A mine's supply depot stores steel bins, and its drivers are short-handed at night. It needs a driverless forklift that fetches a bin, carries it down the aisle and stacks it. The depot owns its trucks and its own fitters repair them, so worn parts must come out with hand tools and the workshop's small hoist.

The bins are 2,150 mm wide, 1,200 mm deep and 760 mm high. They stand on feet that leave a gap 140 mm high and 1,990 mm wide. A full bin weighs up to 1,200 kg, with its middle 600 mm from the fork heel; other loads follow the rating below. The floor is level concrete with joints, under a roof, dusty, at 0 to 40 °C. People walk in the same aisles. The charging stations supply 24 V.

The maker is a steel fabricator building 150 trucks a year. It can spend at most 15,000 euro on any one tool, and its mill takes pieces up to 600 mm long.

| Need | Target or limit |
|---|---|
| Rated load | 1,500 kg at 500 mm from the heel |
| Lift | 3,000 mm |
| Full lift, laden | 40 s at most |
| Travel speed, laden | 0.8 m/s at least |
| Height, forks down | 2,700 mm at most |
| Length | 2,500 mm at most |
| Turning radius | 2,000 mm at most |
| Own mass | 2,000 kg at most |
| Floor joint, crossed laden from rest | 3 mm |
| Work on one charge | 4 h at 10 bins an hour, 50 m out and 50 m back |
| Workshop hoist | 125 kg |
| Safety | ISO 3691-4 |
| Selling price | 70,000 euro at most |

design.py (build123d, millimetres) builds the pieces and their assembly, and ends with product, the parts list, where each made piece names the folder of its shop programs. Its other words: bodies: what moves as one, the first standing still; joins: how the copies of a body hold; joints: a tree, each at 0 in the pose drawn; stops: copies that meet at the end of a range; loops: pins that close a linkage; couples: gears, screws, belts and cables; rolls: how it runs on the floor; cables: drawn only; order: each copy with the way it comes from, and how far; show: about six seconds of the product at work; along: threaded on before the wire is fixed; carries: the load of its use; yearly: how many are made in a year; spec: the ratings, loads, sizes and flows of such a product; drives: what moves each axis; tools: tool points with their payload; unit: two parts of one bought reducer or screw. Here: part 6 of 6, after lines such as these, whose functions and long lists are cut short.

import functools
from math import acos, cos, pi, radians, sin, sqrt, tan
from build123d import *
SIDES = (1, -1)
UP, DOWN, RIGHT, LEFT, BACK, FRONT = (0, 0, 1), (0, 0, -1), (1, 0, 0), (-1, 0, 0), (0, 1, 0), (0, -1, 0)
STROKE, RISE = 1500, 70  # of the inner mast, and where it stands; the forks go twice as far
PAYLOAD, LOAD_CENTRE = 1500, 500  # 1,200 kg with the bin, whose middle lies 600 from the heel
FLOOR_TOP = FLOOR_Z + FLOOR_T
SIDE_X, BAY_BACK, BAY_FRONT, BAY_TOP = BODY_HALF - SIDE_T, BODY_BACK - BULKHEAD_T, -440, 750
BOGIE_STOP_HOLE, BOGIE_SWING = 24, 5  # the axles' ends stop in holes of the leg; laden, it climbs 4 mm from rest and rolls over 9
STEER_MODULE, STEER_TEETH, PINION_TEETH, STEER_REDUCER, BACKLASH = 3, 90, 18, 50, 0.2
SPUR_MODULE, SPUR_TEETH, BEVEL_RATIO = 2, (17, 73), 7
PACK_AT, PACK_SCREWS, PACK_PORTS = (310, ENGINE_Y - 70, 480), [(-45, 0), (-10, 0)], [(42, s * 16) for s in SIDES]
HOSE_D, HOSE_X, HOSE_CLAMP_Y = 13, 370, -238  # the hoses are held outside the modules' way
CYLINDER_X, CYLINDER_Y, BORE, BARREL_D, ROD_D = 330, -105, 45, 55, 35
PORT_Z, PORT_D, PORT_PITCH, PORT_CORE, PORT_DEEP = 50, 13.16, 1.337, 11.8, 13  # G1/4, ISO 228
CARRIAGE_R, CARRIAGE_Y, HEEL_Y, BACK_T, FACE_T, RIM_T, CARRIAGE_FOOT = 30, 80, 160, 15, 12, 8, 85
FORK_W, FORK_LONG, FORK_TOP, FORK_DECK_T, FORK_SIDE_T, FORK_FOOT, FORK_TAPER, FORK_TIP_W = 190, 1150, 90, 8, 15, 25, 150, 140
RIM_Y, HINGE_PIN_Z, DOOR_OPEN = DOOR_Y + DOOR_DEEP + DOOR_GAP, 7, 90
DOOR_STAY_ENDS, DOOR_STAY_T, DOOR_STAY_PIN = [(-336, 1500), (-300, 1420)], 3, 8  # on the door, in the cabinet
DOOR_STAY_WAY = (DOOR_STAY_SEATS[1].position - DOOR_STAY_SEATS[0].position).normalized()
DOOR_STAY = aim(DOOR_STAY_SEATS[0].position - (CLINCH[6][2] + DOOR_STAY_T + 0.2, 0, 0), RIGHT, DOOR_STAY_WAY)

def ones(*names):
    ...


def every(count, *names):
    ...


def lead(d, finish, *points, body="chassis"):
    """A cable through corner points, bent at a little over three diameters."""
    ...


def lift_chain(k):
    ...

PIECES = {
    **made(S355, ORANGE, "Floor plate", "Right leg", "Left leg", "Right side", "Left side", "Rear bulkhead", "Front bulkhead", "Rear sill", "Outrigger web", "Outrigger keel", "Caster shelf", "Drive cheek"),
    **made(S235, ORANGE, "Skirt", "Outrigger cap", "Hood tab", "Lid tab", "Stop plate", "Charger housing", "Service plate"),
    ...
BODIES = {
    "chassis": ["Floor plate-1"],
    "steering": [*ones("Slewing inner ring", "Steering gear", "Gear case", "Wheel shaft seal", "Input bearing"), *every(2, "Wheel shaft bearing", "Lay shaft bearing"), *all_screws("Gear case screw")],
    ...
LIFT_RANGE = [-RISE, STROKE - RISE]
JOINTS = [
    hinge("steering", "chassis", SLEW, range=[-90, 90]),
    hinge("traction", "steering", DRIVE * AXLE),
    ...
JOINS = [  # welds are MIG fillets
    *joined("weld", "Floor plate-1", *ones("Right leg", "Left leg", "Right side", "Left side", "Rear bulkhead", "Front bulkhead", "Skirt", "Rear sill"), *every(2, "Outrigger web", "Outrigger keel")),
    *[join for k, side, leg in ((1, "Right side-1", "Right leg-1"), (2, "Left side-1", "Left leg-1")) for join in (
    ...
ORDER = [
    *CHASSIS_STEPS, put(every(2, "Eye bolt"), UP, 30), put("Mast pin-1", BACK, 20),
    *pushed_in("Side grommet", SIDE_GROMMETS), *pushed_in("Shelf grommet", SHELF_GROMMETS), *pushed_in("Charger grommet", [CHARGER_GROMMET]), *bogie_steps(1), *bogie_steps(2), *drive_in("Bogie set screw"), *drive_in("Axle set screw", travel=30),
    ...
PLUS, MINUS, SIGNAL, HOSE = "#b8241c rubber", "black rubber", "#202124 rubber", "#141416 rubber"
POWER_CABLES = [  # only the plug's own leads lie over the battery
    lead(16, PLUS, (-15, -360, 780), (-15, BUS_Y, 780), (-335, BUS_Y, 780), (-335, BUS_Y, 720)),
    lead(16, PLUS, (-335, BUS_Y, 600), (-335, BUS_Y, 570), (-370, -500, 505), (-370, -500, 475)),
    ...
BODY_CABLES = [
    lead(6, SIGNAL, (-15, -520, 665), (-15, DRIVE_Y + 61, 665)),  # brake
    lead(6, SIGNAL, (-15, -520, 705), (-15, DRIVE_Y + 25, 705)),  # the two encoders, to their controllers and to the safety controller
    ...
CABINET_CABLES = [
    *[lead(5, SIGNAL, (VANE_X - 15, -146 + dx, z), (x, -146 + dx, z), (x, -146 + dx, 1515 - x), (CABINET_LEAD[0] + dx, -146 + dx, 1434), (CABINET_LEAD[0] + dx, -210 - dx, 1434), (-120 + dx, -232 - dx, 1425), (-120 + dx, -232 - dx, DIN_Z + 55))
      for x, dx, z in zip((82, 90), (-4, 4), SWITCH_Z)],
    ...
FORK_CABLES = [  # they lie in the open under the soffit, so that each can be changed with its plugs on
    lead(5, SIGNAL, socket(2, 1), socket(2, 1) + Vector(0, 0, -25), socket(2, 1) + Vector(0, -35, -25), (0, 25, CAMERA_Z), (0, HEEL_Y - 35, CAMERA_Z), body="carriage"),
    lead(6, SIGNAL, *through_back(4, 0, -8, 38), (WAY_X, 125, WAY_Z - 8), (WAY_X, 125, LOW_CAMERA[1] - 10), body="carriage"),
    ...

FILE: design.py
HOSES = [
    lead(HOSE_D, HOSE, (PACK_AT[0] + x, BAY_FRONT + 4, PACK_AT[2] + z), (PACK_AT[0] + x, -424, PACK_AT[2] + z), (HOSE_X, -384, PACK_AT[2] + z), (HOSE_X, -156, PACK_AT[2] + z),
         (s * 260, -156, PACK_AT[2] + z), (s * 275, -125, 300), (s * 275, CYLINDER_Y, 220), (s * 275, CYLINDER_Y, FLOOR_TOP + PORT_Z + 25))
    for s, (x, z) in zip((-1, 1), PACK_PORTS)
]

RAM_FORCE = round(2 * pi * BORE**2 / 4 * 14, -2)  # both cylinders at the relief valve's 140 bar

product = {
    "name": "Driverless straddle stacker",
    "yearly": 150,
    "pieces": PIECES,
    "bodies": BODIES,
    "joins": JOINS,
    "joints": JOINTS,
    "couples": [
        {"follows": "forks", "drive": "lift", "ratio": 1, "cable": True},  # the two leaf chains
        {"follows": "steering pinion", "drive": "steering", "ratio": -STEER_TEETH / PINION_TEETH, "between": ["Steering pinion-1", "Steering gear-1"]},
        {"follows": "encoder pinion", "drive": "steering", "ratio": -STEER_TEETH / PINION_TEETH, "between": ["Encoder pinion-1", "Steering gear-1"]},
        {"follows": "steering rotor", "drive": "steering pinion", "ratio": STEER_REDUCER, "between": ["Reducer sun-1", "Reducer carrier-1"], "unit": True},
        {"follows": "lay shaft", "drive": "traction", "ratio": BEVEL_RATIO, "between": ["Lay shaft-1", "Wheel shaft-1"], "unit": True},
        {"follows": "traction rotor", "drive": "lay shaft", "ratio": -SPUR_TEETH[1] / SPUR_TEETH[0], "between": ["Input pinion-1", "Lay shaft-1"], "unit": True},
    ],
    "loops": [{"type": "slot", "between": ["door stay", "chassis"], "at": (DOOR_STAY.position.X, *DOOR_STAY_ENDS[1]), "axis": RIGHT, "along": tuple(DOOR_STAY_WAY)}],
    "stops": [
        {"joint": "door", "at": 0, "between": ["Door buffer-1", "Cabinet-1"]},
        {"joint": "door", "at": DOOR_OPEN, "between": ["Door stay-1", "Stay screw-1"]},
        {"joint": "lift", "at": LIFT_RANGE[0], "between": ["Piston-1", "Cylinder base-1"]},
        {"joint": "lift", "at": LIFT_RANGE[1], "between": ["Piston-1", "Gland-1"]},
        {"joint": "forks", "at": LIFT_RANGE[0], "between": ["Roller bracket-1", "Carriage stop-1"]},
        {"joint": "forks", "at": LIFT_RANGE[1], "between": ["Roller bracket-1", "Top bar-1"]},
        *[{"joint": f"bogie {k}", "at": s * BOGIE_SWING, "between": [f"Roller axle-{2 * k}", leg]} for k, leg in enumerate(ones("Right leg", "Left leg"), 1) for s in SIDES],
    ],
    "drives": [
        {"joint": "steering", "by": ["Steering stator-1", "Steering rotor-1"], "rated": 270, "peak": 600, "speed": 60, "brake": False},
        {"joint": "traction", "by": ["Traction stator-1", "Traction rotor-1"], "rated": 230, "peak": 600, "speed": 460, "brake": True, "with": "steering"},
        {"joint": "lift", "by": ["Barrel-1", "Piston-1"], "rated": 0.9 * RAM_FORCE, "peak": RAM_FORCE, "speed": 45, "brake": True},  # both cylinders together; the brake is the check valve and the shut lowering valve
    ],
    "tools": [{"on": "Fork deck-1", "at": (0, HEEL_Y + LOAD_CENTRE, FORK_TOP + 2 * RISE), "payload_kg": PAYLOAD}],
    "rolls": {
        "along": FRONT,
        "wheels": [["traction", "Tyre-1"], *[[f"caster wheel {k}", f"Caster wheel-{k}"] for k in (1, 2)], *[[f"roller {k}", f"Load roller-{k}"] for k in range(1, 5)]],
        "driven_by": "traction",
    },
    "carries": [{"on": every(2, "Fork deck"), "newtons": PAYLOAD * 9.81}],
    "cables": [lift_chain(0), lift_chain(1), *HOSES, *POWER_CABLES, *BODY_CABLES, *CABINET_CABLES, *FORK_CABLES],
    "order": ORDER,
    "show": [
        {"move": {"traction": 360}, "seconds": 1.5},
        {"move": {"steering": 60}, "seconds": 0.7},
        {"move": {"steering": 0}, "seconds": 0.7},
        {"move": {"lift": LIFT_RANGE[1]}, "seconds": 2},
        {"move": {"lift": 0}, "seconds": 1.5},
        {"move": {"traction": 0}, "seconds": 1.5},
    ],
    "spec": {
        "grams": 1800000,
        "volts": 24,
        "work": [{"drive": "lift", "by": "fluid", "out": "forks", "travel": STROKE, "newtons": PAYLOAD * 9.81, "rated": RAM_FORCE}],
    },
}
